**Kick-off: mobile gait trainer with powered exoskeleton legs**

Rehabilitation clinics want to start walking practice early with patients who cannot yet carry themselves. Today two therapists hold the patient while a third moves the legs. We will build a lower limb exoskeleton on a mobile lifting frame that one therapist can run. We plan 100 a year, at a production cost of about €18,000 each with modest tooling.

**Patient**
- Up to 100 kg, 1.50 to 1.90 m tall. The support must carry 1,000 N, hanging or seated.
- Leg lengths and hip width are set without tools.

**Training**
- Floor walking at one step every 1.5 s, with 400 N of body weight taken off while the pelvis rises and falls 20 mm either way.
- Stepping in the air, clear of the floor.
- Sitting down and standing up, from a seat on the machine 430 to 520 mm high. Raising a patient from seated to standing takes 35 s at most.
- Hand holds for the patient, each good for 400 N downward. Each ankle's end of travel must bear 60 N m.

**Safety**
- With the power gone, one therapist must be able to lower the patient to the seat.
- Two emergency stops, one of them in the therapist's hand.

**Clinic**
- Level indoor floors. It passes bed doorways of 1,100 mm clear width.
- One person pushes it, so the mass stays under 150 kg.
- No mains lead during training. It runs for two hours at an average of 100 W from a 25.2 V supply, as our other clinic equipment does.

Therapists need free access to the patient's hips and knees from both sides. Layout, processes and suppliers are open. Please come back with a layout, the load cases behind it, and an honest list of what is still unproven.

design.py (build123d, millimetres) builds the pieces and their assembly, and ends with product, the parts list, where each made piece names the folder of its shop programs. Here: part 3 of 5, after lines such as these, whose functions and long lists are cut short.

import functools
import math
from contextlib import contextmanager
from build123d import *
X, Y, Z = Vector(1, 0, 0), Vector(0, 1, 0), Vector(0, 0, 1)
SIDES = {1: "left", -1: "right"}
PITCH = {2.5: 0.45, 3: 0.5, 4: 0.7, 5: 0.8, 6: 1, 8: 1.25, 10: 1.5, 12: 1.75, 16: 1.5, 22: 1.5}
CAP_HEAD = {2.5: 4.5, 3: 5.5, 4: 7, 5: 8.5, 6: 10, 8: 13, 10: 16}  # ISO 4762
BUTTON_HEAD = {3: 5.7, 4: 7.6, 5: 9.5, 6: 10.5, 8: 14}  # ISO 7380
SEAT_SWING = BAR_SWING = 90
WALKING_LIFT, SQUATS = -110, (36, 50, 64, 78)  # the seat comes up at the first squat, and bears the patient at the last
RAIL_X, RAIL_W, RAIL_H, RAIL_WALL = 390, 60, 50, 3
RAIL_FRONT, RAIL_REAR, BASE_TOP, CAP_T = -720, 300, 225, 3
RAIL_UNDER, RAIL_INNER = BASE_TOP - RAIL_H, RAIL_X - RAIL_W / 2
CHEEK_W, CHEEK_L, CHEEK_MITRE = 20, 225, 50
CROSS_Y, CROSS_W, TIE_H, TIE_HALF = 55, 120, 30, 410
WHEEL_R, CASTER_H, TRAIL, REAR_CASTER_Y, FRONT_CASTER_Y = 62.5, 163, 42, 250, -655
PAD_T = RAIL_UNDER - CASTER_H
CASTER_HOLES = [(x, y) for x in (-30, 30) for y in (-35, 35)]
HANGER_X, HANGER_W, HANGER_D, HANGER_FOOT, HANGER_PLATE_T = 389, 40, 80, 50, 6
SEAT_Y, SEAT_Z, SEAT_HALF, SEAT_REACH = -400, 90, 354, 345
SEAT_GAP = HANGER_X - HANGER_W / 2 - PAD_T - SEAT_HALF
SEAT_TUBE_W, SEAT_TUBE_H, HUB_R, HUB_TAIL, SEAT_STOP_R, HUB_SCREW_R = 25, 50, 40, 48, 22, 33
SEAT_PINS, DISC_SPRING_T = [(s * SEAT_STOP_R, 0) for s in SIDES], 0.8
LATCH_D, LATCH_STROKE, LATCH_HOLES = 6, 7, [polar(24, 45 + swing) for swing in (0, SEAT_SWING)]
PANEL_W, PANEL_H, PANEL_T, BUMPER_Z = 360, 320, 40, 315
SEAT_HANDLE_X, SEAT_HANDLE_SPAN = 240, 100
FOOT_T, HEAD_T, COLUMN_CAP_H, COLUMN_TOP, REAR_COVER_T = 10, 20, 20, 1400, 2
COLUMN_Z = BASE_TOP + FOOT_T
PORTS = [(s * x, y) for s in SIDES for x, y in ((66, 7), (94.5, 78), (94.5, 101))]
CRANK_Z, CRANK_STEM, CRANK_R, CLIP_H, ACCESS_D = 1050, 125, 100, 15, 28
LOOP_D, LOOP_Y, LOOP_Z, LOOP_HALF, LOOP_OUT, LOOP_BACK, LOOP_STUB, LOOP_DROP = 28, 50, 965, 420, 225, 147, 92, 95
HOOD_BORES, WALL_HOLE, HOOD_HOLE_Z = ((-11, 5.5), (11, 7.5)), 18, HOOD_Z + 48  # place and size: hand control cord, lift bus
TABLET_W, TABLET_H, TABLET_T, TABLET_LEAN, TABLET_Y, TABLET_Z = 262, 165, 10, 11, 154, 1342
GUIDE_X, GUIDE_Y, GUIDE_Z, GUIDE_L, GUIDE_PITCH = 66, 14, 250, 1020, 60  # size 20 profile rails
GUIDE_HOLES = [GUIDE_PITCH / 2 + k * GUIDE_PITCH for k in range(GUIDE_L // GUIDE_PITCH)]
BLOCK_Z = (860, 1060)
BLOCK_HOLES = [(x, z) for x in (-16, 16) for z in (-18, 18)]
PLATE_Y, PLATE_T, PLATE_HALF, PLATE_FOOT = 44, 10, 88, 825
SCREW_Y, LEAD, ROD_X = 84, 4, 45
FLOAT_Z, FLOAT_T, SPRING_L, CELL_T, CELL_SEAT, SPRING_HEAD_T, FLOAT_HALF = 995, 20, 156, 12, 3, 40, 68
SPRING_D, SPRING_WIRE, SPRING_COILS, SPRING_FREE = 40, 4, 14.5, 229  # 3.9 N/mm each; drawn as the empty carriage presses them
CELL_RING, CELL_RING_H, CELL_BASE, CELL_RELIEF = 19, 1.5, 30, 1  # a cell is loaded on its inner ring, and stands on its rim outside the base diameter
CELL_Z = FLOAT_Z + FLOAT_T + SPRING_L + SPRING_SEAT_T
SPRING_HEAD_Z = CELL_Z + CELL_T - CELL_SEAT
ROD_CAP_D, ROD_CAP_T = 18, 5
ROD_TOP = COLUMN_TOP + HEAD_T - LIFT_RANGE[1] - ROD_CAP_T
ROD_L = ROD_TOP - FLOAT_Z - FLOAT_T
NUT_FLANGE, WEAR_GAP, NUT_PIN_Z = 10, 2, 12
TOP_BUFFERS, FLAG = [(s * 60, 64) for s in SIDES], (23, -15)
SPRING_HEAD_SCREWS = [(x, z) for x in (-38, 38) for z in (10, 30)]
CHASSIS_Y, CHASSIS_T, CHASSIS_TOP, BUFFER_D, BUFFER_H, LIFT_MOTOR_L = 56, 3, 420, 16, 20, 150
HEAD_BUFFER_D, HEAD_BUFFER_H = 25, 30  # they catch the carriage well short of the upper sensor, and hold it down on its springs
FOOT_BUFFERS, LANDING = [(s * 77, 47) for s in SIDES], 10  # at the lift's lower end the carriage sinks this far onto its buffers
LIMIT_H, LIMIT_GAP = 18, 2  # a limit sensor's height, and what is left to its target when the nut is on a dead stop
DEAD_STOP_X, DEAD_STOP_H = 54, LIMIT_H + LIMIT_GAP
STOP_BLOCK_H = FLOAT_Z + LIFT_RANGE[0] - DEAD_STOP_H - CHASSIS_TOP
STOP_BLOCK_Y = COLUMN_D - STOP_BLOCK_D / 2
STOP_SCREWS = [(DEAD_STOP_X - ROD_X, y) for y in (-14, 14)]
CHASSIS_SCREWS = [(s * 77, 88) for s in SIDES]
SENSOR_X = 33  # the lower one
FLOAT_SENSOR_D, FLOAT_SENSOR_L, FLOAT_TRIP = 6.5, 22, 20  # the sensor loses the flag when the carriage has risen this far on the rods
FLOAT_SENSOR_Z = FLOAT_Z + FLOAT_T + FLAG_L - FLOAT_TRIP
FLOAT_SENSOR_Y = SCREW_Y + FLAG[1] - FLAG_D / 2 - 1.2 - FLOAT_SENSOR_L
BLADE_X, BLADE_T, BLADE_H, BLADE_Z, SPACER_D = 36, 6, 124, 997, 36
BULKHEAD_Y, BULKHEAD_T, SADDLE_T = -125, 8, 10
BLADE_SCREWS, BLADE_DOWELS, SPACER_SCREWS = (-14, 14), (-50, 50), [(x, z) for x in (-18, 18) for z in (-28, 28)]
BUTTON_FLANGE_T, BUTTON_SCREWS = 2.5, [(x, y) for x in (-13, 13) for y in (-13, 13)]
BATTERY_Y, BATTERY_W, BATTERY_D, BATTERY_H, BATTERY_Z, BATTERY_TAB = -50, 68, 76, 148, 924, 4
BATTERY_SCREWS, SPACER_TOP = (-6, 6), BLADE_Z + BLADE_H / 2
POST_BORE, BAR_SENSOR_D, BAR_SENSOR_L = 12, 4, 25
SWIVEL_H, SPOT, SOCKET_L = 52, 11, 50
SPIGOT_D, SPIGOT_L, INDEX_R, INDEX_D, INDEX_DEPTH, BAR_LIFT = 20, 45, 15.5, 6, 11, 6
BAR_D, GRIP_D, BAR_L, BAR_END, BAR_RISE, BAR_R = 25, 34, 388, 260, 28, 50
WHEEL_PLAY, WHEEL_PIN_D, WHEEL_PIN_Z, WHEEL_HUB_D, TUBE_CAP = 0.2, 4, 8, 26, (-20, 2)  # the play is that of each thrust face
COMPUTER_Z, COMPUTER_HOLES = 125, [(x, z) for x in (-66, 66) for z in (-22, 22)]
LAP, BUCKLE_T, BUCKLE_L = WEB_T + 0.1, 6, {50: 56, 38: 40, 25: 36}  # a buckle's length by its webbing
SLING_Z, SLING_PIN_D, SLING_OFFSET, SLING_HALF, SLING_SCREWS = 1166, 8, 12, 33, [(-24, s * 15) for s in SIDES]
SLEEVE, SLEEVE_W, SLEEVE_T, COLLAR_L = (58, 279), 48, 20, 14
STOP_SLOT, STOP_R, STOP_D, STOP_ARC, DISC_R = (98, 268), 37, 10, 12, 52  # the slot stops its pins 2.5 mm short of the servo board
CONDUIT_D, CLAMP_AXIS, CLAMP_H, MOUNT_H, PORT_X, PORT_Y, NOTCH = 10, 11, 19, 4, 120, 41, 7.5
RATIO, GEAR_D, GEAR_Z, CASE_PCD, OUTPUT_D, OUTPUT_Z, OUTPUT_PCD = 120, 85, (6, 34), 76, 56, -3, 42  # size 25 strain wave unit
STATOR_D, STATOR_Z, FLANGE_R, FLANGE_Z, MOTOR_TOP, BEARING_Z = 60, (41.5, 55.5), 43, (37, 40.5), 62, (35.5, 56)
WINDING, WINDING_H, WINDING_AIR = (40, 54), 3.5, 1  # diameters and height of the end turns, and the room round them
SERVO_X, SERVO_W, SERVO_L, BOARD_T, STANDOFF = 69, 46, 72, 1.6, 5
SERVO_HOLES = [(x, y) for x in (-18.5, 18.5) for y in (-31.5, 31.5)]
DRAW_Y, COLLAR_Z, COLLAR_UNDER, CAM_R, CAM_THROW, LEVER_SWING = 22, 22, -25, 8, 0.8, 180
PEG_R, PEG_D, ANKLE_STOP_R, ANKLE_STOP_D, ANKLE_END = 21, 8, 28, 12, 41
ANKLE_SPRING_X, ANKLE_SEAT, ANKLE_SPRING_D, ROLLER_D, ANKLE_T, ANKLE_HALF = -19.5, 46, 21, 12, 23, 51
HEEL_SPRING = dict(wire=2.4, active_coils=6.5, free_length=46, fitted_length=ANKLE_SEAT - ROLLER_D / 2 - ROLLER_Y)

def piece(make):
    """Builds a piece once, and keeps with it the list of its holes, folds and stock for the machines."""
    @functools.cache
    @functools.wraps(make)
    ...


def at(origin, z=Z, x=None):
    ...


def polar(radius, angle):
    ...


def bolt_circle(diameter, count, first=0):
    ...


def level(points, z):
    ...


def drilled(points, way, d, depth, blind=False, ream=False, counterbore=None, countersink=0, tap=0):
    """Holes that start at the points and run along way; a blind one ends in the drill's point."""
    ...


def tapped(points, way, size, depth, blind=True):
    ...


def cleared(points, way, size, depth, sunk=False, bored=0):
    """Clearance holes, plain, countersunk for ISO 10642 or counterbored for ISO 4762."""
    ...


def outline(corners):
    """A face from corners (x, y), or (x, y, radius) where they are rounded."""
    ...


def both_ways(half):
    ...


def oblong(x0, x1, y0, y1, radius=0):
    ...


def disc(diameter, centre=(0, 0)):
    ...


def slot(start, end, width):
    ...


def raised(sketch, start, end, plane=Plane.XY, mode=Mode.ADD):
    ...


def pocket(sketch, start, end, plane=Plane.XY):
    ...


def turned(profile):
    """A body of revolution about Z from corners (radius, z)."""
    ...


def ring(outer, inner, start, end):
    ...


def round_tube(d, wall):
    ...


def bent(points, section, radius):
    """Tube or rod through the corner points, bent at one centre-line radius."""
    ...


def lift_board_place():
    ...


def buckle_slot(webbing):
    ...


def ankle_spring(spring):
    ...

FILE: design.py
@piece
def make_heel_spring():
    return ankle_spring(HEEL_SPRING)


# =============================================================== Bought parts
def hexagon(across):
    return outline(bolt_circle(across / math.cos(math.radians(30)), 6))


@piece
def make_screw(kind, d, length):
    r = d / 2
    if kind == "Cap":
        head, top = [(r, 0), (CAP_HEAD[d] / 2, 0), (CAP_HEAD[d] / 2, d)], d
    elif kind == "Button":
        head, top = [(r, 0), (BUTTON_HEAD[d] / 2, 0), (BUTTON_HEAD[d] / 2, 0.12 * d), (0.45 * d, 0.55 * d)], 0.55 * d
    elif kind == "Tapping":
        head, top = [(r, 0), (2.8, 0), (2.8, 1.4), (1.8, 2.2)], 2.2
    else:
        head, top = [(r, -0.62 * d), (1.12 * d, 0)], 0
    with BuildPart() as part:
        turned([(0, -length), (r, -length), *head, (0, top)])
        pocket(hexagon(0.6 * d), top - 0.4 * d, top)
    return part.part


@piece
def make_shoulder_screw(d, length, thread, thread_length, head, head_height):
    with BuildPart() as part:
        turned([(0, -thread_length), (thread / 2, -thread_length), (thread / 2, 0), (d / 2 - 0.02, 0), (d / 2 - 0.02, length), (head / 2, length),
                (head / 2, length + head_height, 1), (0, length + head_height)])
        pocket(hexagon(d / 2), length + head_height / 3, length + head_height)
    return part.part


@piece
def make_ring(outer, inner, height):
    with BuildPart() as part:
        ring(outer, inner, 0, height)
    return part.part


@piece
def make_dowel(d, length):
    with BuildPart() as part:
        Cylinder(d / 2, length, align=(Align.CENTER, Align.CENTER, Align.MIN))
        chamfer(part.edges().filter_by(GeomType.CIRCLE), d / 10)
    return part.part


@piece
def make_flanged_bush(bore, outer, length, flange, thickness=1):
    with BuildPart() as part:
        ring(outer, bore, 0, length)
        ring(flange, bore, -thickness, 0)
    return part.part


@piece
def make_disc_spring():
    rise = 0.7  # 0.3 more than the room under the pivot's head
    with BuildPart() as part:
        turned([(15.75, 0), (15.75, DISC_SPRING_T), (15, DISC_SPRING_T), (8.15, rise + DISC_SPRING_T), (8.15, rise), (15, 0)])
    return part.part


@piece
def make_cam_washer():
    with BuildPart() as part:
        ring(COLLAR_L, 5.3, 0, 1.6)
        pocket(disc(2 * CAM_R + 1, (0, CAM_R + 1.5)), -9, 9, Plane.XZ)
    return part.part


@piece
def make_nut(d, across, height):
    with BuildPart() as part:
        raised(hexagon(across) - disc(d), 0, height)
    return part.part


@piece
def make_hand_nut():  # its knurl is drawn plain
    with BuildPart() as part:
        turned([(0, 0), (4, 0), (4, 5.5), (7.5, 5.5), (8, 6), (8, 9), (7.5, 9.5), (0, 9.5)])
        tapped([(0, 0, 0)], Z, 4, 9.5, False)
    return part.part


@piece
def make_caster_stem():
    with BuildPart() as part:
        turned([(0, -44), (9, -44), (9, -4), (24, -4), (24, 0), (6, 0), (6, 14), (0, 14)])
    return part.part


@piece
def make_caster_body():
    axle = (TRAIL, WHEEL_R - CASTER_H)
    with BuildPart() as part:
        turned([(0, -105), (28, -105, 14), (28, -4, 3), (9.05, -4), (9.05, -44.5), (0, -44.5)])
        for s in SIDES:
            pocket(disc(2 * WHEEL_R + 6, axle), min(s * 11, s * 40), max(s * 11, s * 40), Plane.XZ)
        raised(disc(2 * WHEEL_R - 14, axle), -11, 11, Plane.XZ)
        raised(outline([(60, -60), (118, -52, 2), (118, -44, 2), (55, -46)]), -10, 10, Plane.XZ)  # brake pedal
        pocket(disc(12.1, axle), -12, 12, Plane.XZ)
    return part.part


@piece
def make_twin_wheel():
    half = [(6, 11.2), (14, 11.2), (14, 13), (WHEEL_R - 10, 13), (WHEEL_R - 10, 35), (WHEEL_R - 16, 38, 10), (0, 40)]
    with BuildPart() as part:
        turned(half + [(r, -z, *more) for r, z, *more in reversed(half)])
    return part.part


@piece
def make_tyre(width):
    with BuildPart() as part:
        turned([(WHEEL_R - 10, -width / 2), (WHEEL_R, -width / 2, 7), (WHEEL_R, width / 2, 7), (WHEEL_R - 10, width / 2)])
    return part.part


@piece
def make_caster_fork():
    axle = WHEEL_R - CASTER_H
    with BuildPart() as part:
        raised(oblong(-39, 39, -44, 44, 8), -4, 0)
        raised(outline(both_ways([(15, axle - 16, 14), (25, -4)])), -24, 24, Plane.YZ)
        pocket(oblong(-17.2, 17.2, -130, axle + WHEEL_R + 5, 8), -30, 30, Plane.XZ)
        raised(disc(12, (0, axle)), -20, 20, Plane.YZ)
        cleared(level(CASTER_HOLES, 0), -Z, 6, 4)
    return part.part


@piece
def make_front_wheel():
    with BuildPart() as part:
        turned([(6.05, -17), (WHEEL_R - 8, -17), (WHEEL_R - 8, -15), (WHEEL_R - 10, -15), (WHEEL_R - 10, 15), (WHEEL_R - 8, 15),
                (WHEEL_R - 8, 17), (6.05, 17)])
    return part.part


def rail_section(play):
    return outline(both_ways([(10 + play, 0), (10 + play, 7), (7.5 + play, 10), (10 + play, 13), (10 + play, 17.5 + play)]))


@piece
def make_profile_rail():
    with BuildPart() as part:
        raised(rail_section(0), 0, GUIDE_L)
        drilled([(0, 17.5, z) for z in GUIDE_HOLES], -Y, 6, 17.5, counterbore=(9.5, 8.5))
    return part.part


@piece
def make_rail_block():
    with BuildPart() as part:
        raised(oblong(-22, 22, 4.6, 30, 1), -38.5, 38.5)
        pocket(rail_section(0.03), -39, 39)
        tapped([(x, 30, z) for x, z in BLOCK_HOLES], -Y, 5, 6.5)
    return part.part


@piece
def make_lead_screw():  # the trapezoidal thread is drawn plain
    seat = COLUMN_TOP + HEAD_T - 15.9 - CHASSIS_TOP
    with BuildPart() as part:
        turned([(0, 28), (6, 28), (6, 48), (10, 48), (10, seat - 8), (8.5, seat - 8), (8.5, seat), (6, seat), (6, seat + 34), (0, seat + 34)])
        drilled([(0, -6, seat + 15.9 + NUT_PIN_Z)], Y, 3, 12)
        pocket(oblong(5, 7, -6, 6), 28, 47)
    return part.part


@piece
def make_lead_nut():
    with BuildPart() as part:
        turned([(10.05, -NUT_FLANGE), (22, -NUT_FLANGE), (22, 0), (13, 0), (13, 36), (10.05, 36)])
        pocket(oblong(-23, 23, -3.02, 3.02), -NUT_FLANGE, 5.5 - NUT_FLANGE)
        cleared(level(bolt_circle(36, 4, 45), 0), -Z, 4, NUT_FLANGE)
    return part.part


@piece
def make_safety_nut():
    """Runs unloaded under the lead nut, keyed by two dogs, and catches it when its thread has worn through."""
    with BuildPart() as part:
        ring(28, 20.1, -20, 0)
        raised((disc(28) - disc(20.1)) & oblong(-15, 15, -3, 3), 0, WEAR_GAP + 3)
    return part.part


@piece
def make_float_rod():
    with BuildPart() as part:
        turned([(0, -16), (5, -16), (5, 0), (5.99, 0), (5.99, ROD_L - 1), (5.5, ROD_L), (0, ROD_L)])
        for s in SIDES:
            pocket(oblong(s * 5, s * 7, -6, 6), 10, 20)  # spanner flats
        tapped([(0, 0, ROD_L)], -Z, 6, 14)
    return part.part


@piece
def make_load_cell():
    r, inner, base, back = SPRING_D / 2, CELL_RING / 2, CELL_BASE / 2, CELL_T - 0.5
    with BuildPart() as part:
        turned([(6.25, 0), (inner - 0.3, 0), (inner, 0.3), (inner, CELL_RING_H), (r, CELL_RING_H), (r, CELL_T), (base, CELL_T), (base, back), (6.25, back)])
    return part.part


@piece
def make_lowering_crank():
    with BuildPart() as part:
        bent([(0, 0, 30), (0, 0, CRANK_STEM), (CRANK_R, 0, CRANK_STEM), (CRANK_R, 0, CRANK_STEM + 30)], dict(type="round", d=10), 15)
        raised(disc(25), 0, 32)
        pocket(hexagon(18.3), 0, 22)
        raised(disc(20, (CRANK_R, 0)), CRANK_STEM + 20, CRANK_STEM + 90)
    return part.part


@piece
def make_crank_clip():
    with BuildPart() as part:
        raised(oblong(-14, 14, -14, 14, 2), 0, 2)
        raised(oblong(-3, 3, 0, CLIP_H) + disc(13, (0, CLIP_H)) - disc(10, (0, CLIP_H)) - oblong(-4.5, 4.5, CLIP_H, 2 * CLIP_H), -6, 6, Plane.YZ)
    return part.part


@piece
def make_access_plug():
    r = ACCESS_D / 2
    with BuildPart() as part:
        turned([(0, 0), (r - 2, 0), (r - 2, -7), (r - 0.5, -7), (r + 0.6, -4), (r, -4), (r, 0), (r + 3, 0), (r + 2, 2), (0, 2)])
    return part.part


@piece
def make_latch_body():
    with BuildPart() as part:
        ring(12, 0, -22, 0)
        raised(hexagon(14), 0, 10)
        pocket(disc(LATCH_D + 0.04), -22, 10)
        pocket(disc(8.2), -22, LATCH_STROKE - 19)
    return part.part


@piece
def make_latch_pin():
    r, tip = LATCH_D / 2 - 0.01, 1 - SEAT_TUBE_W - SEAT_GAP - LATCH_STROKE
    with BuildPart() as part:
        turned([(0, tip), (r - 0.6, tip), (r, tip + 1), (r, -22), (4, -22), (4, -19), (r, -19), (r, 10), (7, 10), (7, 18), (11, 21), (11, 28, 3), (0, 28)])
    return part.part


@piece
def make_sling_pin():  # its locking balls are drawn as a bead
    r, grip = SLING_PIN_D / 2 - 0.02, 2 * SLING_HALF + 0.2
    with BuildPart() as part:
        turned([(0, -grip - 7), (r - 1, -grip - 7), (r, -grip - 5), (r + 0.6, -grip - 1), (r, -grip), (r, 0), (6, 0), (6, 12), (10, 16), (10, 20), (3, 20), (3, 24), (0, 24)])
    return part.part


@piece
def make_arm_pad():
    with BuildPart() as part:
        raised(oblong(-45, 45, -45, 45, 8), 0, 4)
    return part.part


@piece
def make_stator():
    with BuildPart() as part:
        ring(STATOR_D, 38, *STATOR_Z)
        ring(*WINDING[::-1], STATOR_Z[0] - WINDING_H, STATOR_Z[1] + WINDING_H)
    return part.part


@piece
def make_lift_motor():
    with BuildPart() as part:
        turned([(0, -LIFT_MOTOR_L), (20, -LIFT_MOTOR_L, 2), (20, -56), (21, -56), (21, 0), (11, 0), (11, 2), (6.05, 2), (6.05, -20.1), (0, -20.1)])
        tapped(level(bolt_circle(35, 4, 45), 0), -Z, 4, 8)
    return part.part


@piece
def make_lift_motor_shaft():
    with BuildPart() as part:
        ring(12, 0, -20, 26)
        pocket(oblong(5, 7, -6, 6), 7, 26)
    return part.part


@piece
def make_coupling():  # its end float keeps the screw's thrust off the gear motor; jaws and spider are drawn as one ring
    length, hub = 40, 14
    with BuildPart() as part:
        ring(31, 13, hub, length - hub)
        for z in (0, length - hub):
            ring(32, 12, z, z + hub)
            raised(oblong(5, 7, -5, 5), z, z + hub)
            pocket(oblong(-17, 0, -0.5, 0.5), z, z + hub)
    return part.part


@piece
def make_buffer(d, height, stud):
    with BuildPart() as part:
        turned([(0, -stud), (3, -stud), (3, 0), (d / 2, 0), (d / 2, height, 1), (0, height)])
    return part.part


@piece
def make_dead_stop():  # ends the nut's way down, by motor or by crank, before the lower sensor and the coupling are reached
    with BuildPart() as part:
        turned([(0, -10), (3, -10), (3, 0), (4, 0), (4, DEAD_STOP_H - 0.5), (3.5, DEAD_STOP_H), (0, DEAD_STOP_H)])
        raised(hexagon(10), 0, DEAD_STOP_H / 2)
    return part.part


@piece
def make_limit_sensor():
    with BuildPart() as part:
        raised(oblong(-6, 6, -15, 15, 1), 0, LIMIT_H)
        cleared([(0, s * 10, LIMIT_H) for s in SIDES], -Z, 3, LIMIT_H, bored=14)
    return part.part


@piece
def make_battery():
    tab, reach = SPACER_TOP - BATTERY_Z, BULKHEAD_Y + SPACER_D / 2 - BATTERY_Y
    with BuildPart() as part:
        raised(oblong(-BATTERY_W / 2, BATTERY_W / 2, -BATTERY_D / 2, BATTERY_D / 2, 4), 0, BATTERY_H)
        raised(oblong(-30, 30, reach - 10, 0, 4), tab, tab + BATTERY_TAB)
        raised(oblong(-30, 30, reach + SPACER_D / 2, 0), 15, 35)  # bears on the spacer
        cleared([(x, reach, tab) for x in BATTERY_SCREWS], Z, 5, BATTERY_TAB)
        pocket(disc(19), 0, 6)  # charging socket
        pocket(oblong(-11, 11, -24, -16), BATTERY_H - 3, BATTERY_H)  # fuse holder
    return part.part


@piece
def make_computer():
    with BuildPart() as part:
        raised(oblong(-58, 58, -34, 34, 4), 0, 34)
        raised(oblong(-73, 73, -30, 30, 4), 0, 3)
        for x in range(-48, 49, 12):
            pocket(oblong(x - 3, x + 3, -34, 34), 28, 34)
        raised(disc(9, (0, 20)), -93, -58, Plane.YZ)  # antenna
        cleared(level(COMPUTER_HOLES, 0), Z, 4, 3)
    return part.part


@piece
def make_tablet():
    with BuildPart() as part:
        raised(oblong(-TABLET_W / 2, TABLET_W / 2, 0, TABLET_H, 10), 0, TABLET_T)
        fillet(part.edges().group_by(Axis.Z)[0], 3)
        pocket(oblong(12 - TABLET_W / 2, TABLET_W / 2 - 12, 12, TABLET_H - 12), TABLET_T - 0.3, TABLET_T)
    return part.part


HAND_STOP = (0, -36, LOOP_D / 2 + 20)


@piece
def make_hand_control(slope):
    """Hangs by its clip on the slanted tube of a loop."""
    clip = Plane((0, 0, 0), x_dir=Z, z_dir=(*polar(1, slope), 0))
    with BuildPart() as part:
        raised(oblong(-24, 24, -70, 60, 14), LOOP_D / 2, LOOP_D / 2 + 20)
        fillet(part.edges().group_by(Axis.Z)[-1], 5)
        raised(disc(LOOP_D + 5) - disc(LOOP_D) - oblong(-20, -4, -20, 20), -12, 12, clip)
        for y in (5, 35):
            raised(disc(20, (0, y)), LOOP_D / 2 + 20, LOOP_D / 2 + 21.5)
        tapped([HAND_STOP], -Z, 16, 9)
    return part.part


@piece
def make_hand_stop():
    with BuildPart() as part:
        turned([(0, -8), (8, -8), (8, 0), (10, 0), (10, 7), (15, 7), (15, 16, 4), (0, 17)])
    return part.part


@piece
def make_gland(bore):
    with BuildPart() as part:
        turned([(bore / 2, -8), (8, -8), (8, 5.5), (10.6, 5.5), (10.6, 20), (7.6, 25), (bore / 2, 25)])
        raised(hexagon(19) - disc(bore), 0, 3.5)
    return part.part


@piece
def make_power_button():
    with BuildPart() as part:
        turned([(0, -16.5), (11, -16.5), (11, 0), (13.5, 0), (13.5, 9, 2), (0, 9)])
        raised(oblong(-5, 5, -20, 0, 3), 4, 6.5)  # finger tab
    return part.part


@piece
def make_button_flange():
    with BuildPart() as part:
        raised(oblong(-17, 17, -17, 17, 4) - disc(22.3), 0, BUTTON_FLANGE_T)
        raised(oblong(-7, 7, 14, 20, 2), 0, 9)
        cleared(level(BUTTON_SCREWS, 0), Z, 3, BUTTON_FLANGE_T)
    return part.part


@piece
def make_stop_button():
    with BuildPart() as part:
        turned([(0, -32), (11, -32), (11, 0), (14, 0), (14, 5), (9, 5), (9, 13), (16, 13), (16, 27, 5), (0, 28)])
    return part.part


@piece
def make_clamp_knob():
    with BuildPart() as part:
        turned([(0, -30), (5, -30), (5, 0), (20, 0), (31, 5, 4), (31, 17, 7), (0, 22)])
    return part.part


@piece
def make_grip():
    with BuildPart() as part:
        bent([(0, 0, SPOT + SOCKET_L), (0, 0, BAR_L), (BAR_END, 0, BAR_L)], round_tube(GRIP_D, (GRIP_D - BAR_D) / 2), BAR_R)
    return part.part


@piece
def make_bar_plug():
    shank, head = BAR_D / 2 - 1.8, GRIP_D / 2 - 0.5
    with BuildPart() as part:
        turned([(0, -14), (shank, -14), (shank, 0), (head, 0), (head, 7, 3.5), (0, 7)])
    return part.part


@piece
def make_port_plug():
    with BuildPart() as part:
        turned([(0, -7), (5.5, -7), (6.6, -4), (6, -4), (6, 0), (7.5, 0), (7.5, 5, 2.5), (0, 5)])
    return part.part


@piece
def make_hand_wheel():
    with BuildPart() as part:
        with Locations((0, 0, 21)):
            Torus(33, 5)
        ring(WHEEL_HUB_D, 0, 0, 22)
        raised(oblong(-32, 32, -9, 9), 17, 24)
        raised(slot((-4, 0), (22, 0), 12), 24, 29)  # folded crank
        pocket(disc(10), 0, 16.5)
        drilled([(WHEEL_HUB_D / 2, 0, WHEEL_PIN_Z)], -X, WHEEL_PIN_D, WHEEL_HUB_D)
    return part.part


@piece
def make_buckle(webbing):  # both halves as one
    length, half, x = BUCKLE_L[webbing], webbing / 2 + 4, buckle_slot(webbing)
    with BuildPart() as part:
        raised(oblong(-length / 2, length / 2, -half, half, 5), 0, BUCKLE_T)
        chamfer(part.edges().group_by(Axis.Z)[-1], 2)
        for s in SIDES:
            pocket(oblong(s * x - 3.5, s * x + 3.5, 3.4 - half, half - 3.4, 0.5), 0, BUCKLE_T)
            pocket(disc(length / 3, (0, s * (half + length / 14))), 0, BUCKLE_T)
    return part.part


@piece
def make_gear_case():
    with BuildPart() as part:
        turned([(OUTPUT_D / 2 + 0.03, GEAR_Z[0]), (GEAR_D / 2, GEAR_Z[0]), (GEAR_D / 2, GEAR_Z[1]), (32.6, GEAR_Z[1]), (32.6, 18), (OUTPUT_D / 2 + 0.03, 18)])
        cleared(level(bolt_circle(CASE_PCD, 8, 22.5), GEAR_Z[0]), Z, 4, GEAR_Z[1] - GEAR_Z[0])
    return part.part


@piece
def make_gear_output():
    with BuildPart() as part:
        turned([(0, OUTPUT_Z), (OUTPUT_D / 2, OUTPUT_Z), (OUTPUT_D / 2, 18.05), (32.5, 18.05), (32.5, 33), (31.6, 33), (31.6, 20), (2, 20), (2, 11), (0, 11)])
        tapped(level(bolt_circle(OUTPUT_PCD, 6), OUTPUT_Z), Z, 5, 11)
    return part.part


@piece
def make_wave_generator():
    with BuildPart() as part:
        turned([(5.5, 22), (11, 22), (11, 25), (31.55, 25), (31.55, 33), (5.5, 33)])
        raised(oblong(4.8, 7, -4, 4), 22, 33)
    return part.part


@piece
def make_encoder():
    with BuildPart() as part:
        raised(oblong(-10, 10, -18, 18, 6), 0, 1.5)
        raised(oblong(-10, 13, -10, 10, 3), 0, 6)
        pocket(disc(16), 0, 2.5)
        cleared([(0, s * 14, 0) for s in SIDES], Z, 3, 1.5)
    return part.part


@piece
def make_tie_mount():
    with BuildPart() as part:
        raised(oblong(-6, 6, -6, 6, 1), 0, 1.2)
        raised(oblong(-4, 4, -2, 2), 0, MOUNT_H)
        pocket(oblong(-2, 2, -3, 3), 1.2, MOUNT_H - 1.2)
    return part.part


@piece
def make_lock_nut():
    with BuildPart() as part:
        raised(hexagon(18) - disc(12), 0, 10)
        ring(16, 12, 10, 15)
        for turn in (30, 90, 150):
            pocket(Rot(0, 0, turn) * oblong(-10, 10, -1.6, 1.6), 10, 15)
    return part.part


# =============================================================== List of pieces
STEEL, ALLOY, SHEET_ALLOY, STRONG_ALLOY = "mild steel S235", "aluminium 6061-T6", "aluminium 5052-H32", "aluminium 7075-T6"
STRONG_STEEL = "structural steel S355"
WHITE, BLACK, CLOTH = "#f1f1ee paint", "#1d1d1f anodised aluminium", "#161618 fabric"

MADE = [
    (STEEL, WHITE, "Base rail, Rail cheek, Cheek cap, Front cap, Rear cap, Cross member, Nut plate, Cross tie, Tie cap, Caster pad, Threaded boss, Hanger, "
                   "Hanger plate, Hanger cap, Pivot boss, Seat hub, Hub flange, Latch flange, Seat frame, Seat shell, Seat end, Column foot, "
                   "Left arm wall, Right arm wall, Bulkhead, Arm front, Back bracket"),
    (STRONG_STEEL, WHITE, "Saddle, Cross tube, Guide bar, Lower guide bar, Handle tube, Handle post, Handle swivel, Bar socket, Handlebar"),
    (STEEL, "#d8d9db paint", "Therapist loop, Loop plug"),
    (STEEL, "zinc steel", "Blade, Drive chassis, Bearing retainer"),
    (STRONG_STEEL, "#1d1d1f paint", "Left stirrup, Right stirrup"),
    ("alloy steel 42CrMo4", "blackened steel", "Cam barrel"),
    ("alloy steel 42CrMo4", "zinc steel", "Pointer"),
    ("stainless steel 304", "stainless steel", "Seat handle"),
    ("stainless steel 303", "stainless steel", "Width screw, Rotor shaft, Encoder rod, Limit flag, Spring seat, Rod cap"),
    ("spring steel", "blackened steel", "Float spring, Toe spring, Heel spring"),
    ("phosphor bronze", "bronze", "Width nut"),
    ("aluminium 6063-T6", WHITE, "Column"),
    (ALLOY, WHITE, "Column head"),
    (SHEET_ALLOY, WHITE, "Front cover, Rear cover, Arm lid, Battery lid, Back plate"),
    (SHEET_ALLOY, BLACK, "Cable bracket, Cuff bracket, Thigh shell, Calf shell, Strap clamp"),
    (STRONG_ALLOY, "aluminium", "Carriage plate"),
    (ALLOY, "aluminium", "Blade spacer, Spring head, Float plate, Stop block, Belt anchor, Bearing plate, Motor housing"),
    (ALLOY, BLACK, "Link sleeve, Width slide"),
    (ALLOY, "#f0662a anodised aluminium", "Cam lever"),
    (STRONG_ALLOY, BLACK, "Link plate, Clamp collar, Left thigh slider, Right thigh slider, Shank slider, Foot plate, Sling anchor"),
    (STRONG_ALLOY, "#3a3a3d anodised aluminium", "Left hip carrier, Right hip carrier, Left hip arm, Right hip arm"),
    ("ABS", "#f1f1ee plastic", "Left leg cover, Right leg cover, Back housing"),
    ("PA12", WHITE, "Column cap, Cable hood, Cord hood, Tablet holder"),
    ("PA12", "black plastic", "Cable clamp, Heel cup"),
    ("acetal (POM)", "white plastic", "Tube cap, Spring guide"),
    ("acetal (POM)", "black plastic", "Ankle liner, Tongue shoe"),
    ("PA12", "#e3cf6a paint", "Post cap"),
    ("acrylic", "#6c7480 plastic", "Scale window"),
    ("foam", CLOTH, "Back pad, Belt lining, Thigh pad, Calf pad, Loop pad"),
    ("fabric", CLOTH, "Pad cover, Trunk belt, Shoulder strap, Buckle tab, Thigh wrap, Calf wrap, Ankle strap, Chest strap, Chest tab, "
                      "Pelvic belt, Leg loop, Sling riser, Instep strap, Toe strap"),
    ("fabric", "#2e2e31 fabric", "Belt strap, Thigh strap, Calf strap"),
    ("rubber", "black rubber", "Sole"),
    ("FR4", "green plastic", "Servo board, Power board"),
]


def male(d, start, end):
    return {"male": True, "d": d, "pitch": PITCH[d], "from": [0, 0, start], "to": [0, 0, end]}


def tapped_holes(part):
    return [{"male": False, "d": h["tap"], "pitch": PITCH[h["tap"]], "from": h["at"], "to": Vector(h["at"]) + Vector(h["along"]) * h["tap_depth"]}
            for h in part.features["holes"] if h["tap"]]


PIECES, SHAPES = {}, {}


def bought(name, shape, label, finish=None, material=None, grams=None, thread=None, **words):
    threads = tapped_holes(shape) + [thread] * bool(thread)
    entry = dict(bought=label, finish=finish, material=material, grams=grams, threads=threads, **words)
    PIECES[name], SHAPES[name] = {word: value for word, value in entry.items() if value}, shape


def list_pieces():
    for material, finish, names in MADE:
        for name in names.split(", "):
            folder = name.lower().replace(" ", "_")
            PIECES[name], SHAPES[name] = dict(folder=folder, material=material, finish=finish), globals()["make_" + folder]()
    for name in ("Left arm wall", "Float plate", "Width nut", "Left thigh slider", "Right thigh slider", "Shank slider"):
        PIECES[name]["threads"] = tapped_holes(SHAPES[name])
    for name, thread in (("Width screw", male(12, -9, -112)), ("Pointer", male(4, 0, -8)), ("Limit flag", male(6, 0, -12))):
        PIECES[name]["threads"] = [thread]

    swivel, rigid = "twin-wheel swivel castor 125 mm with brake, M12 stem, 110 kg", "fixed castor 125 mm with top plate, 150 kg"
    bought("Castor stem", make_caster_stem(), swivel, "zinc steel", "steel", 150, male(12, 0, 14))
    bought("Castor body", make_caster_body(), swivel, "#ececea plastic", "PA6", 380)
    bought("Twin wheel", make_twin_wheel(), swivel, "#e4e4e4 plastic", "PA6", 320)
    bought("Rear tyre", make_tyre(22), swivel, "#55555a plastic", "TPU", 85)
    bought("Castor fork", make_caster_fork(), rigid, "#dedede plastic", "PA6-GF30", 330)
    bought("Front wheel", make_front_wheel(), rigid, "#d4d4d6 plastic", "PA6", 230)
    bought("Front tyre", make_tyre(30), rigid, "#55555a plastic", "TPU", 120)

    guide = f"profile rail size 20, {GUIDE_L} long, with two HGH20 blocks"
    screw = "trapezoidal lead screw Tr20x4 with machined ends, bronze flange nut and safety nut, self-locking"
    motor = "brushless planetary gear motor 42 mm, 24 V 200 W, 12:1, 6 N m at 300 rpm, with encoder"
    bought("Profile rail", make_profile_rail(), guide, "steel", "steel", 2250)
    bought("Rail block", make_rail_block(), guide, "steel", "steel", 300)
    bought("Lead screw", make_lead_screw(), screw, "steel", "steel", 1940, male(12, COLUMN_TOP + HEAD_T - CHASSIS_TOP, COLUMN_TOP + HEAD_T - CHASSIS_TOP + 18))
    bought("Lead nut", make_lead_nut(), screw, "bronze", "bronze", 170)
    bought("Safety nut", make_safety_nut(), screw, "bronze", "bronze", 65)
    bought("Lift motor", make_lift_motor(), motor, "black paint", "steel", 1100)
    bought("Lift motor shaft", make_lift_motor_shaft(), motor, "steel", "steel", 50)
    bought("Coupling", make_coupling(), "jaw coupling 32 x 40 with clamp hubs and a bored spider, D bores 12, 12 N m, 1 mm end float", "aluminium", "aluminium", 80)
    thrust = "double-row angular contact ball bearing 3201-2RS"
    bought("Screw bearing inner ring", make_ring(19, 12, 15.9), thrust, "steel", "steel", 20)
    bought("Screw bearing outer ring", make_ring(32, 19.06, 15.9), thrust, "steel", "steel", 38)
    bought("Lock nut", make_lock_nut(), "castle nut DIN 935 M12", "zinc steel", "steel", 20, {**male(12, 0, 15), "male": False})
    bought("Nut pin", make_dowel(3, 16), "spring pin ISO 8752 3 x 16", "blackened steel", "spring steel", 0.6)
    bought("Access plug", make_access_plug(), f"rubber blanking plug {ACCESS_D}", "#b9babc rubber", "rubber", 4)
    bought("Lowering crank", make_lowering_crank(), "crank handle with 18 mm socket", "zinc steel", "steel", 260)
    bought("Crank clip", make_crank_clip(), "self-adhesive tool clip for 10 mm rod", "white plastic", "PA6", 3)
    bought("Float rod", make_float_rod(), f"hardened linear shaft 12 h6 x {ROD_L} with M10 stud, spanner flats and a tapped M6 end", "steel", "steel", 220, male(10, 0, -16))
    bought("Rod bush", make_ring(14, 12.04, 10), "wrapped plain bush 12 x 14 x 10", "bronze", "bronze", 3)
    bought("Load cell", make_load_cell(), "through-hole load cell 2 kN, 40 x 12", "stainless steel", "steel", 85)
    bought("Float sensor", make_ring(FLOAT_SENSOR_D, 0, FLOAT_SENSOR_L), "inductive proximity sensor, 6.5 mm plain barrel, 3 mm, NPN normally open, 10 to 30 V",
           "stainless steel", "steel", 4)
    for name, d, height, stud, grams in (("Buffer", BUFFER_D, BUFFER_H, 8, 12), ("Head buffer", HEAD_BUFFER_D, HEAD_BUFFER_H, 10, 26)):
        bought(name, make_buffer(d, height, stud), f"rubber buffer {d} x {height} with M6 stud", "black rubber", "rubber", grams, male(6, 0, -stud))
    bought("Dead stop", make_dead_stop(), f"steel jig foot {DEAD_STOP_H} high with M6 stud, hexagon 10", "blackened steel", "steel", 13, male(6, 0, -10))
    bought("Limit sensor", make_limit_sensor(), "inductive proximity sensor, block type, 5 mm on any metal, NPN normally closed, 10 to 30 V", "#d9a521 plastic", "PBT", 15)
    bought("Bar sensor", make_ring(BAR_SENSOR_D, 0, BAR_SENSOR_L), "inductive proximity sensor, 4 mm plain barrel, 0.8 mm, NPN normally open, 10 to 30 V",
           "stainless steel", "steel", 2)
    bought("Battery", make_battery(), "lithium-ion battery pack 25.2 V 10.5 Ah, 30 A, with BMS protection, thermistor, 30 A blade fuse and charging socket",
           "#24406b plastic", "ABS", 1300)
    bought("Arm pad", make_arm_pad(), "self-adhesive rubber pad 90 x 90 x 4", "black rubber", "rubber", 38)
    bought("Seat bumper", make_dowel(12, 4), "self-adhesive rubber bumper 12 x 4", "#f1f1ee rubber", "rubber", 0.5)
    bought("Computer", make_computer(), "fanless embedded computer 24 V 10 W with CAN and an outside Wi-Fi antenna", "black paint", "aluminium", 350)
    bought("Tablet", make_tablet(), "10 inch tablet with Wi-Fi and its own cell", "#8e9094 paint", "aluminium", 520)
    pendant = "hand control with up and down buttons, a latching emergency stop with two NC contacts, and a tube clip"
    bought("Hand stop", make_hand_stop(), pendant, "#c0281e plastic", "PC", 15, male(16, 0, -8))
    bought("Hand control", make_hand_control(math.degrees(math.atan2(LOOP_DROP, math.hypot(LOOP_OUT - LOOP_STUB, LOOP_BACK)))),
           pendant, "#b9babc plastic", "ABS", 110)
    bought("Wall grommet", make_flanged_bush(15, WALL_HOLE + 0.4, 11, 21, 1.5), f"rubber grommet 15 for an {WALL_HOLE} mm hole", "black rubber", "rubber", 2)
    for (_, bore), name in zip(HOOD_BORES, ("Cord gland", "Bus gland")):
        bought(name, make_gland(bore), f"cable gland M16 for {bore} mm cable", "black plastic", "PA6", 8, male(16, 0, -8))
    bought("Gland nut", make_nut(16, 22, 5), "lock nut M16 x 1.5 for cable glands", "black plastic", "PA6", 1.5, {**male(16, 0, 5), "male": False})
    bought("Grommet", make_flanged_bush(CONDUIT_D, 16.5, 5, 21, 2), "rubber grommet 10 for a 16 mm hole", "black rubber", "rubber", 2)
    bought("Tie mount", make_tie_mount(), "self-adhesive cable tie mount 12 x 12", "white plastic", "PA6", 0.5)
    bought("Power button", make_power_button(), "latching push button switch 22 mm, 24 V 3 A", "#19b594 plastic", "PC", 25, male(22, 0, -16.5))
    bought("Button flange", make_button_flange(), "square panel flange 34 x 34 for a 22 mm mounting hole", "black plastic", "PA6", 3)
    bought("Emergency stop button", make_stop_button(), "emergency stop switch 22 mm, latching, two NC contacts", "#c0281e plastic", "PC", 45, male(22, 0, -32))
    bought("Panel nut", make_ring(28, 22, 5), "ring nut M22 x 1.5 for push buttons", "black plastic", "PA6", 2, {**male(22, 0, 5), "male": False})
    bought("Clamp knob", make_clamp_knob(), "mushroom knob 62 with M10 stud", "white plastic", "PA6", 78, male(10, -2, -30))
    bought("Grip", make_grip(), "foam rubber grip sleeve 25 x 34, cut to length", "#2a2a2c rubber", "foam", 45)
    bought("Bar plug", make_bar_plug(), "rubber bar-end plug for 25 x 2 tube", "black rubber", "rubber", 12)
    bought("Hand wheel", make_hand_wheel(), "two-spoke hand wheel 76 with folding crank, steel hub bush, bore 10 with cross hole", "black plastic", "PA6-GF30", 75)
    bought("Wheel pin", make_dowel(WHEEL_PIN_D, WHEEL_HUB_D), f"spring pin ISO 8752 {WHEEL_PIN_D} x {WHEEL_HUB_D}", "blackened steel", "spring steel", 1.6)
    bought("Seat bush", make_ring(18, 16.04, 20), "wrapped plain bush 16 x 18 x 20", "bronze", "bronze", 9)
    bought("Friction washer", make_ring(68, 56, SEAT_GAP), "friction lining ring 68 x 56 x 3", "#4a4540 plastic", "bakelite", 7)
    bought("Disc spring", make_disc_spring(), "disc spring DIN 2093 C 31.5 x 16.3 x 0.8", "blackened steel", "spring steel", 3.6, flexible=True)
    bought("Seat pivot", make_shoulder_screw(16, 30, 12, 12, 24, 5), "low-head shoulder screw 16 x 30, thread lock", "blackened steel", "steel", 75, male(12, 0, -12))
    plunger = "spring index plunger M12 with a 6 mm hardened pin and a rest position"
    bought("Latch body", make_latch_body(), plunger, "zinc steel", "steel", 22, male(12, 0, -22))
    bought("Latch pin", make_latch_pin(), plunger, "black plastic", "steel", 18)
    bought("Sling pin", make_sling_pin(), "ball lock pin 8 x 66, 17-4 PH", "stainless steel", "steel", 45)
    bought("Ankle bush", make_flanged_bush(10.04, 12, 20, 18), "flanged plain bush 10 x 12 x 20", "bronze", "bronze", 7)
    bought("Ankle pivot", make_shoulder_screw(10, 25, 8, 13, 22, 5), "low-head shoulder screw 10 x 25", "blackened steel", "steel", 33, male(8, 0, -13))
    bought("Peg roller", make_ring(ROLLER_D, PEG_D + 0.04, 20), "hardened ground steel bush 8 x 12 x 20, 60 HRC, greased", "steel", "bearing steel 100Cr6", 10)
    bought("Ankle nut", make_nut(8, 13, 6.8), "ISO4032 M8")
    bought("Hand nut", make_hand_nut(), "high knurled nut M4, 16 x 9.5", "stainless steel", "steel", 8)
    bought("Wide buckle", make_buckle(50), "side-release buckle for 50 mm webbing", "#242426 plastic", "acetal", 26)
    bought("Ankle buckle", make_buckle(38), "side-release buckle for 38 mm webbing", "#242426 plastic", "acetal", 14)
    bought("Narrow buckle", make_buckle(25), "side-release buckle for 25 mm webbing", "#242426 plastic", "acetal", 8)
    bought("Harness buckle", make_buckle(50), "adjustable quick-release harness buckle for 50 mm webbing, 9 kN", BLACK, "aluminium", 70)
    bought("Port plug", make_port_plug(), "rubber blanking plug 12", "black rubber", "rubber", 2)

    gear = "strain wave reducer size 25, 120:1, short sealed unit with crossed-roller output bearing"
    frameless = "frameless brushless motor 60 x 21, 24 V 150 W, 0.55 N m rated, 1.5 N m peak"
    encoder = "dual absolute magnetic encoder, SPI, 3.3 V"
    bought("Gear case", make_gear_case(), gear, "steel", "steel", 560)
    bought("Gear output", make_gear_output(), gear, "steel", "steel", 440)
    bought("Wave generator", make_wave_generator(), gear, "steel", "steel", 150)
    bought("Stator", make_stator(), frameless, "copper", "steel", 190)
    bought("Rotor", make_ring(37, 14, 12), frameless, "steel", "steel", 80)
    bought("Encoder", make_encoder(), encoder, "black plastic", "PBT", 10)
    bought("Rotor magnet", make_ring(14, 10.04, 2), "multipole encoder ring magnet 14 x 10 x 2", "blackened steel", "ferrite", 1)
    bought("Output magnet", make_ring(5, 0, 2), "MAGNET 5x2")
    for name, size, bore, middle, outer in (("Inner", 6801, 12, 14.9, 21), ("Outer", 6800, 10, 12.9, 19)):
        bought(f"{name} motor bearing inner ring", make_ring(middle, bore, 5), f"BEARING {size}")
        bought(f"{name} motor bearing outer ring", make_ring(outer, middle + 0.06, 5), f"BEARING {size}")
    bought("Draw bolt", make_screw("Button", 5, 60), "ISO7380 M5x60")
    bought("Cam washer", make_cam_washer(), "bronze saddle washer for a 16 mm quick-release cam", "bronze", "bronze", 2)
    bought("Board spacer", make_ring(6, 3.2, STANDOFF), "aluminium spacer 6 x 3.2 x 5", "aluminium", "aluminium", 0.3)
    for name, d, length in (("Seat stop pin", STOP_D, 28), ("Ankle stop pin", ANKLE_STOP_D, 12), ("Spring peg", PEG_D, 26),
                            ("Index pin", INDEX_D, 16), ("Swing stop pin", INDEX_D, 22), ("Blade dowel", 10, 24)):
        bought(name, make_dowel(d, length), f"hardened ground dowel pin {d} m6 x {length}, 60 HRC", "steel", "bearing steel 100Cr6")


# =============================================================== Assembly, in its order
PLACES, BODIES, JOINS, STEPS, FRAMES = {}, {"frame": []}, [], [[]], [("frame", Location())]
JOINTS, STOPS, COUPLES, SPRINGS, DRIVES, WHEELS, LEG_DRIVES, HOLDS = [], [], [], [], [], [], {}, {}
STANDARDS = {"Cap": "ISO4762 M", "Button": "ISO7380 M", "Countersunk": "ISO10642 M", "Tapping": "TAPPING "}
BRIGHT_SCREWS = {("Cap", 10, 25), ("Button", 3, 6), ("Button", 3, 8), ("Button", 4, 8), ("Button", 4, 12), ("Button", 4, 20), ("Button", 6, 12)}


@contextmanager
def on(body, frame=Location()):
    """What is put inside belongs to this body and is placed in this frame."""
    FRAMES.append((body, frame))
    yield
    FRAMES.pop()


def point(*place):
    return (FRAMES[-1][1] * Pos(*place)).position


def direction(way):
    return point(*way) - point(0, 0, 0)


@contextmanager
def group(name, way=None, travel=60, **words):
    """A sub-assembly that is built aside and then comes from way, or along a path."""
    STEPS.append([])
    yield
    steps = STEPS.pop()
    STEPS[-1].append({"group": name, "steps": steps})
    step(["@" + name], way, travel, **words)


def place(name, where=Location(), body=None):
    PLACES.setdefault(name, []).append(FRAMES[-1][1] * where)
    copy = f"{name}-{len(PLACES[name])}"
    BODIES.setdefault(body or FRAMES[-1][0], []).append(copy)
    return copy


def step(copies, way=None, travel=60, **words):
    STEPS[-1].append({"put": copies, **({"from": direction(way), "travel": travel} if way else {}), **words})
    return copies


def put(name, where=Location(), way=None, travel=60, body=None, words={}, **joins):
    """One copy in a step of its own; joins are given as weld=other or weld=[others]."""
    copy, = step([place(name, where, body)], way, travel, **words)
    for kind, others in joins.items():
        JOINS.extend([copy, other, kind] for other in ([others] if isinstance(others, str) else others))
    return copy


def screws(kind, d, length, points, way, body=None, travel=0, **words):
    """Screws whose heads bear at the points and look along way. All that go into metal get medium thread lock, save those with hand nuts."""
    name = f"{kind} screw {'' if kind == 'Tapping' else 'M'}{d}x{length}"
    bought(name, make_screw(kind, d, length), f"{STANDARDS[kind]}{d}x{length}", "zinc steel" if (kind, d, length) in BRIGHT_SCREWS else None)
    return step([place(name, at(p, way), body) for p in points], way, travel or length + 10, **words)


def joint(name, kind, parent, child, where, axis, **words):
    JOINTS.append({"name": name, "type": kind, "on": parent, "moves": child, "at": point(*where), "axis": direction(axis), **words})


def stops(name, ends, *pairs):
    STOPS.extend({"joint": name, "at": end, "between": pair} for end, pair in zip(ends, (pairs[0], pairs[-1])))


def from_pose(limits, pose):
    return [limit - pose for limit in limits]


WRAPPED = {"in_place": "wound"}  # belts, straps and pads are laid round their place and drawn buckled


def build_base():
    middle = BASE_TOP - RAIL_H / 2
    cross = put("Cross member", at((0, CROSS_Y, middle), X, Y))  # the frame is MIG welded in a jig
    put("Nut plate", Pos(0, CROSS_Y, BASE_TOP - RAIL_WALL - FOOT_T), X, 520, weld=cross)
    tie = put("Cross tie", at((0, CROSS_Y, RAIL_UNDER - TIE_H / 2), X, Y), -Z, weld=cross)
    for s in SIDES:
        nose = s * (RAIL_X - CHEEK_W / 2)
        put("Tie cap", at((s * TIE_HALF, CROSS_Y, RAIL_UNDER - TIE_H / 2), X * s, Y), X * s, weld=tie)
        rail = put("Base rail", at((s * RAIL_X, 0, middle), Y, X), Z, weld=[cross, tie])
        along = at((s * (RAIL_INNER - CHEEK_W / 2), RAIL_FRONT + CAP_T, middle), Y, X * s)
        cheek = put("Rail cheek", along, Z, weld=rail)
        put("Cheek cap", along * Pos(0, 0, CHEEK_L) * Rot(0, -CHEEK_MITRE, 0), Y, weld=cheek)
        put("Front cap", at((nose, RAIL_FRONT, middle), Y, X), -Y, weld=[rail, cheek])
        put("Rear cap", at((s * RAIL_X, RAIL_REAR - CAP_T, middle), Y, X), Y, weld=rail)
        put("Caster pad", Pos(nose, FRONT_CASTER_Y, CASTER_H), -Z, weld=rail)
        put("Threaded boss", Pos(s * RAIL_X, REAR_CASTER_Y, CASTER_H), -Z, weld=rail)
        with group(f"{SIDES[s]} hanger", -Z, 40):
            hanger = put("Hanger", at((s * HANGER_X, SEAT_Y, HANGER_FOOT), Z, X * s))
            put("Hanger plate", Pos(s * HANGER_X, SEAT_Y, RAIL_UNDER - HANGER_PLATE_T), Z, weld=[hanger, rail])
            put("Hanger cap", Pos(s * HANGER_X, SEAT_Y, HANGER_FOOT - CAP_T), -Z, weld=hanger)
            put("Pivot boss", at((s * (HANGER_X - HANGER_W / 2), SEAT_Y, SEAT_Z), X * -s, Y), X * -s, weld=hanger)


def build_seat():
    """A plunger latches the seat on a stop at each end; between them, linings that disc springs press with 1.3 kN keep it from falling (27 N m against 21)."""
    side, panel = SEAT_HALF - SEAT_TUBE_W / 2, (SEAT_Y + SEAT_REACH + PANEL_T / 2, SEAT_Z - SEAT_TUBE_H / 2)
    pivots, inner = [at((s * (SEAT_HALF + SEAT_GAP), SEAT_Y, SEAT_Z), X * -s, Y) for s in SIDES], SEAT_GAP + SEAT_TUBE_W
    for k, pivot in enumerate(pivots, 1):
        put("Friction washer", pivot, pivot.z_axis.direction, glue=f"Pivot boss-{k}")
    with on("seat"), group("seat", -Z, 400):
        front = put("Seat shell", at((0, *panel), X, Z))
        rear = put("Seat shell", at((0, *panel), -X, Z), Y, weld=front)
        for s in SIDES:
            put("Seat end", at((s * (PANEL_W / 2 - CAP_T), *panel), X * s, Z), X * s, weld=[front, rear])
        bar = put("Seat frame", Pos(0, SEAT_Y, SEAT_Z), -Y, weld=[front, "Seat end-1", "Seat end-2"])
        for s in SIDES:
            put("Seat hub", at((s * side, SEAT_Y, SEAT_Z), X, Y), -Y, weld=bar)
            put("Seat handle", at((s * SEAT_HANDLE_X, SEAT_Y + SEAT_REACH - SEAT_TUBE_W / 2, SEAT_Z + SEAT_TUBE_H / 2), -Y, X), Z, weld=bar)
        put("Seat bumper", at((0, SEAT_Y + SEAT_REACH, BUMPER_Z), -Y), -Y, glue=front)
        for k, s in enumerate(SIDES, 1):
            put("Seat bush", at((s * (SEAT_HALF - 0.5), SEAT_Y, SEAT_Z), X * -s), X * s, press=f"Seat hub-{k}")
    for k, pivot in enumerate(pivots, 1):
        with on("frame", pivot):
            for pin in SEAT_PINS:
                put("Seat stop pin", Pos(*pin, -PAD_T), Z, press=f"Pivot boss-{k}")
            for z in (inner, inner + DISC_SPRING_T):
                put("Disc spring", Pos(0, 0, z), Z)
            put("Seat pivot", way=Z)
            put(("Hub flange", "Latch flange")[k - 1], Pos(0, 0, inner), Z, body="seat")
            screws("Button", 4, 8, level(bolt_circle(2 * HUB_SCREW_R, 4), inner + CAP_T), Z, "seat")
    with on("seat", pivots[1] * Pos(*LATCH_HOLES[0], inner)):
        latch = step([place("Latch body"), place("Latch pin", body="seat latch")], Z)
        joint("seat latch", "slide", "seat", "seat latch", (0, 0, 0), Z, range=[0, LATCH_STROKE])
        stops("seat latch", (0, LATCH_STROKE), latch)
    ready = {"seat latch": LATCH_STROKE, **leg_angles(1, *squat(SQUATS[0])), **leg_angles(-1, *squat(SQUATS[0]))}
    joint("seat", "hinge", "frame", "seat", (0, SEAT_Y, SEAT_Z), X, range=[0, SEAT_SWING], after=ready, holds_by=["Friction washer-1", "Seat hub-1"])
    stops("seat", (0, SEAT_SWING), ["Seat hub-1", "Seat stop pin-1"])


def build_casters():
    axle = WHEEL_R - CASTER_H
    for s, side in SIDES.items():
        castor, wheel = f"{side} castor", f"{side} rear wheel"
        with on("frame", Pos(s * RAIL_X, REAR_CASTER_Y, CASTER_H) * Rot(0, 0, -90)):
            tyres = [place("Rear tyre", at((TRAIL, e * 24, axle), Y), wheel) for e in SIDES]
            step([place("Castor stem"), place("Castor body", body=castor), place("Twin wheel", at((TRAIL, 0, axle), Y), wheel), *tyres], -Z, 30)
            joint(castor, "hinge", "frame", castor, (0, 0, -20), Z)
            joint(wheel, "hinge", castor, wheel, (TRAIL, 0, axle), Y)
            WHEELS.append([wheel, *tyres])
        wheel = f"{side} front wheel"
        with on("frame", Pos(s * (RAIL_X - CHEEK_W / 2), FRONT_CASTER_Y, CASTER_H)):
            tyre = place("Front tyre", at((0, 0, axle), X), wheel)
            step([place("Castor fork"), place("Front wheel", at((0, 0, axle), X), wheel), tyre], -Z, 30)
            screws("Button", 6, 12, level(CASTER_HOLES, -4), -Z)
            joint(wheel, "hinge", "frame", wheel, (0, 0, axle), X)
            WHEELS.append([wheel, tyre])


def fix_spacer(y, facing):
    return put("Blade spacer", at((0, y - facing * SPACER_D, BLADE_Z), Y * facing, X), -Y)


def fix_blades(y, spacer):
    """The dowels take the arm's moment."""
    for s in SIDES:
        for z in BLADE_DOWELS:
            put("Blade dowel", at((s * (BLADE_X + BLADE_T), y, BLADE_Z + z), X * -s), X * s, 30, press=spacer)
        screws("Cap", 10, 25, [(s * (BLADE_X + BLADE_T), y, BLADE_Z + z) for z in BLADE_SCREWS], X * s)


def build_carriage():
    """The carriage rests on the float springs, and the load cells weigh all that the lift bears.

    If the carriage is held up while the nut runs down, the float sensor stops the lift 40 mm before the rods' caps take hold of it.
    """
    back, seat = PLATE_Y + PLATE_T, FLOAT_Z + FLOAT_T
    with group("carriage", Y, 260):
        put("Carriage plate", at((0, back, PLATE_FOOT), -Y, X))
        spacer = fix_spacer(PLATE_Y, 1)
        screws("Countersunk", 10, 25, [(x, back, BLADE_Z + z) for x, z in SPACER_SCREWS], Y)
        step([place("Blade", at((s * BLADE_X, (PLATE_Y + BULKHEAD_Y) / 2, BLADE_Z), X * s, Y)) for s in SIDES], -Y)
        fix_blades(PLATE_Y - SPACER_D / 2, spacer)
        for s, side in SIDES.items():
            fix_tie(f"{side} cell tie", "Carriage plate-1", (s * 30, PLATE_Y, CELL_Z - 55), -Y, Z, 3)
        head = put("Spring head", Pos(0, SCREW_Y, SPRING_HEAD_Z), Y)
        screws("Cap", 6, 25, [(x, PLATE_Y, SPRING_HEAD_Z + z) for x, z in SPRING_HEAD_SCREWS], -Y)
        put("Float sensor", at((FLAG[0], FLOAT_SENSOR_Y, FLOAT_SENSOR_Z), Y), -Y, glue=head)
        for s in SIDES:
            put("Rod bush", Pos(s * ROD_X, SCREW_Y, CELL_Z + CELL_T + CELL_RELIEF + 1), -Z, press=head)
            put("Load cell", Pos(s * ROD_X, SCREW_Y, CELL_Z), -Z, glue=head)
    screws("Cap", 5, 10, [(s * GUIDE_X + x, back - 5, z + dz) for s in SIDES for z in BLOCK_Z for x, dz in BLOCK_HOLES], Y)
    with on("lift nut", Pos(0, SCREW_Y, FLOAT_Z)), group("float", path=[(0, 0, -260), (0, 80, 0)]):
        put("Float plate")
        step([place("Float rod", Pos(s * ROD_X, 0, FLOAT_T)) for s in SIDES], Z)
        put("Limit flag", Pos(*FLAG, FLOAT_T), Z)
        step([place("Lead nut"), place("Safety nut", Pos(0, 0, -NUT_FLANGE - WEAR_GAP)), place("Lead screw", Pos(0, 0, CHASSIS_TOP - FLOAT_Z), "lead screw")], -Z, 480)
        screws("Cap", 4, 20, level(bolt_circle(36, 4, 45), -NUT_FLANGE), -Z)
        step([place("Spring guide", Pos(s * ROD_X, 0, FLOAT_T)) for s in SIDES], Z, 260)
        for s in SIDES:
            SPRINGS.append({"copy": put("Float spring", Pos(s * ROD_X, 0, FLOAT_T), Z, 260), "from": ["lift nut", (s * ROD_X, SCREW_Y, seat)],
                            "to": ["carriage", (s * ROD_X, SCREW_Y, seat + SPRING_L)]})
        step([place("Spring seat", Pos(s * ROD_X, 0, FLOAT_T + SPRING_L), "carriage") for s in SIDES], Z, 100)
    step([place("Rod cap", Pos(s * ROD_X, SCREW_Y, ROD_TOP), "lift nut") for s in SIDES], Z, 20)
    screws("Countersunk", 6, 16, [(s * ROD_X, SCREW_Y, ROD_TOP + ROD_CAP_T) for s in SIDES], Z, "lift nut")
    fix_blades(BULKHEAD_Y + SPACER_D / 2, fix_spacer(BULKHEAD_Y, -1))


def fix_board(name, holes, length):
    step([place("Board spacer", Pos(*p)) for p in holes], Z)
    board = put(name, Pos(0, 0, STANDOFF), Z, 70)
    screws("Cap", 3, length, level(holes, STANDOFF + BOARD_T), Z)
    return board


def fix_limit_sensor(frame):
    with on("frame", frame):
        put("Limit sensor", way=Z)
        screws("Cap", 3, 10, [(0, s * 10, 4) for s in SIDES], Z)


def build_lift_drive():
    with group("lift drive", -Z, 440):
        put("Column foot", Pos(0, 0, BASE_TOP))
        step([place("Buffer", Pos(*spot)) for spot in level(FOOT_BUFFERS, COLUMN_Z)], Z)
        put("Drive chassis", Pos(0, 0, COLUMN_Z), Z)
        screws("Button", 6, 12, level(CHASSIS_SCREWS, COLUMN_Z + CHASSIS_T), Z)
        with on("frame", Pos(0, SCREW_Y, CHASSIS_TOP)):
            _, shaft = step([place("Lift motor", Pos(0, 0, -CHASSIS_T)), place("Lift motor shaft", Pos(0, 0, -CHASSIS_T), "lead screw")],
                            path=[(0, 0, -4), (0, 70, 0)])
            screws("Button", 4, 8, level(bolt_circle(35, 4, 45), 0), Z)
            put("Coupling", Pos(0, 0, 7), Z, body="lead screw", clamp=[shaft, "Lead screw-1"])
        for s in SIDES:
            with on("frame", at((s * ROD_X, STOP_BLOCK_Y, CHASSIS_TOP), Z, X * s)):
                put("Stop block", way=Z)
                screws("Button", 4, 12, level(STOP_SCREWS, -CHASSIS_T), -Z)
                put("Dead stop", Pos(DEAD_STOP_X - ROD_X, 0, STOP_BLOCK_H), Z)
        fix_limit_sensor(Pos(SENSOR_X, STOP_BLOCK_Y, CHASSIS_TOP + STOP_BLOCK_H))
        with on("frame", lift_board_place()):
            fix_board("Servo board", SERVO_HOLES, 10)
    screws("Countersunk", 6, 25, level(PORTS, BASE_TOP), -Z)
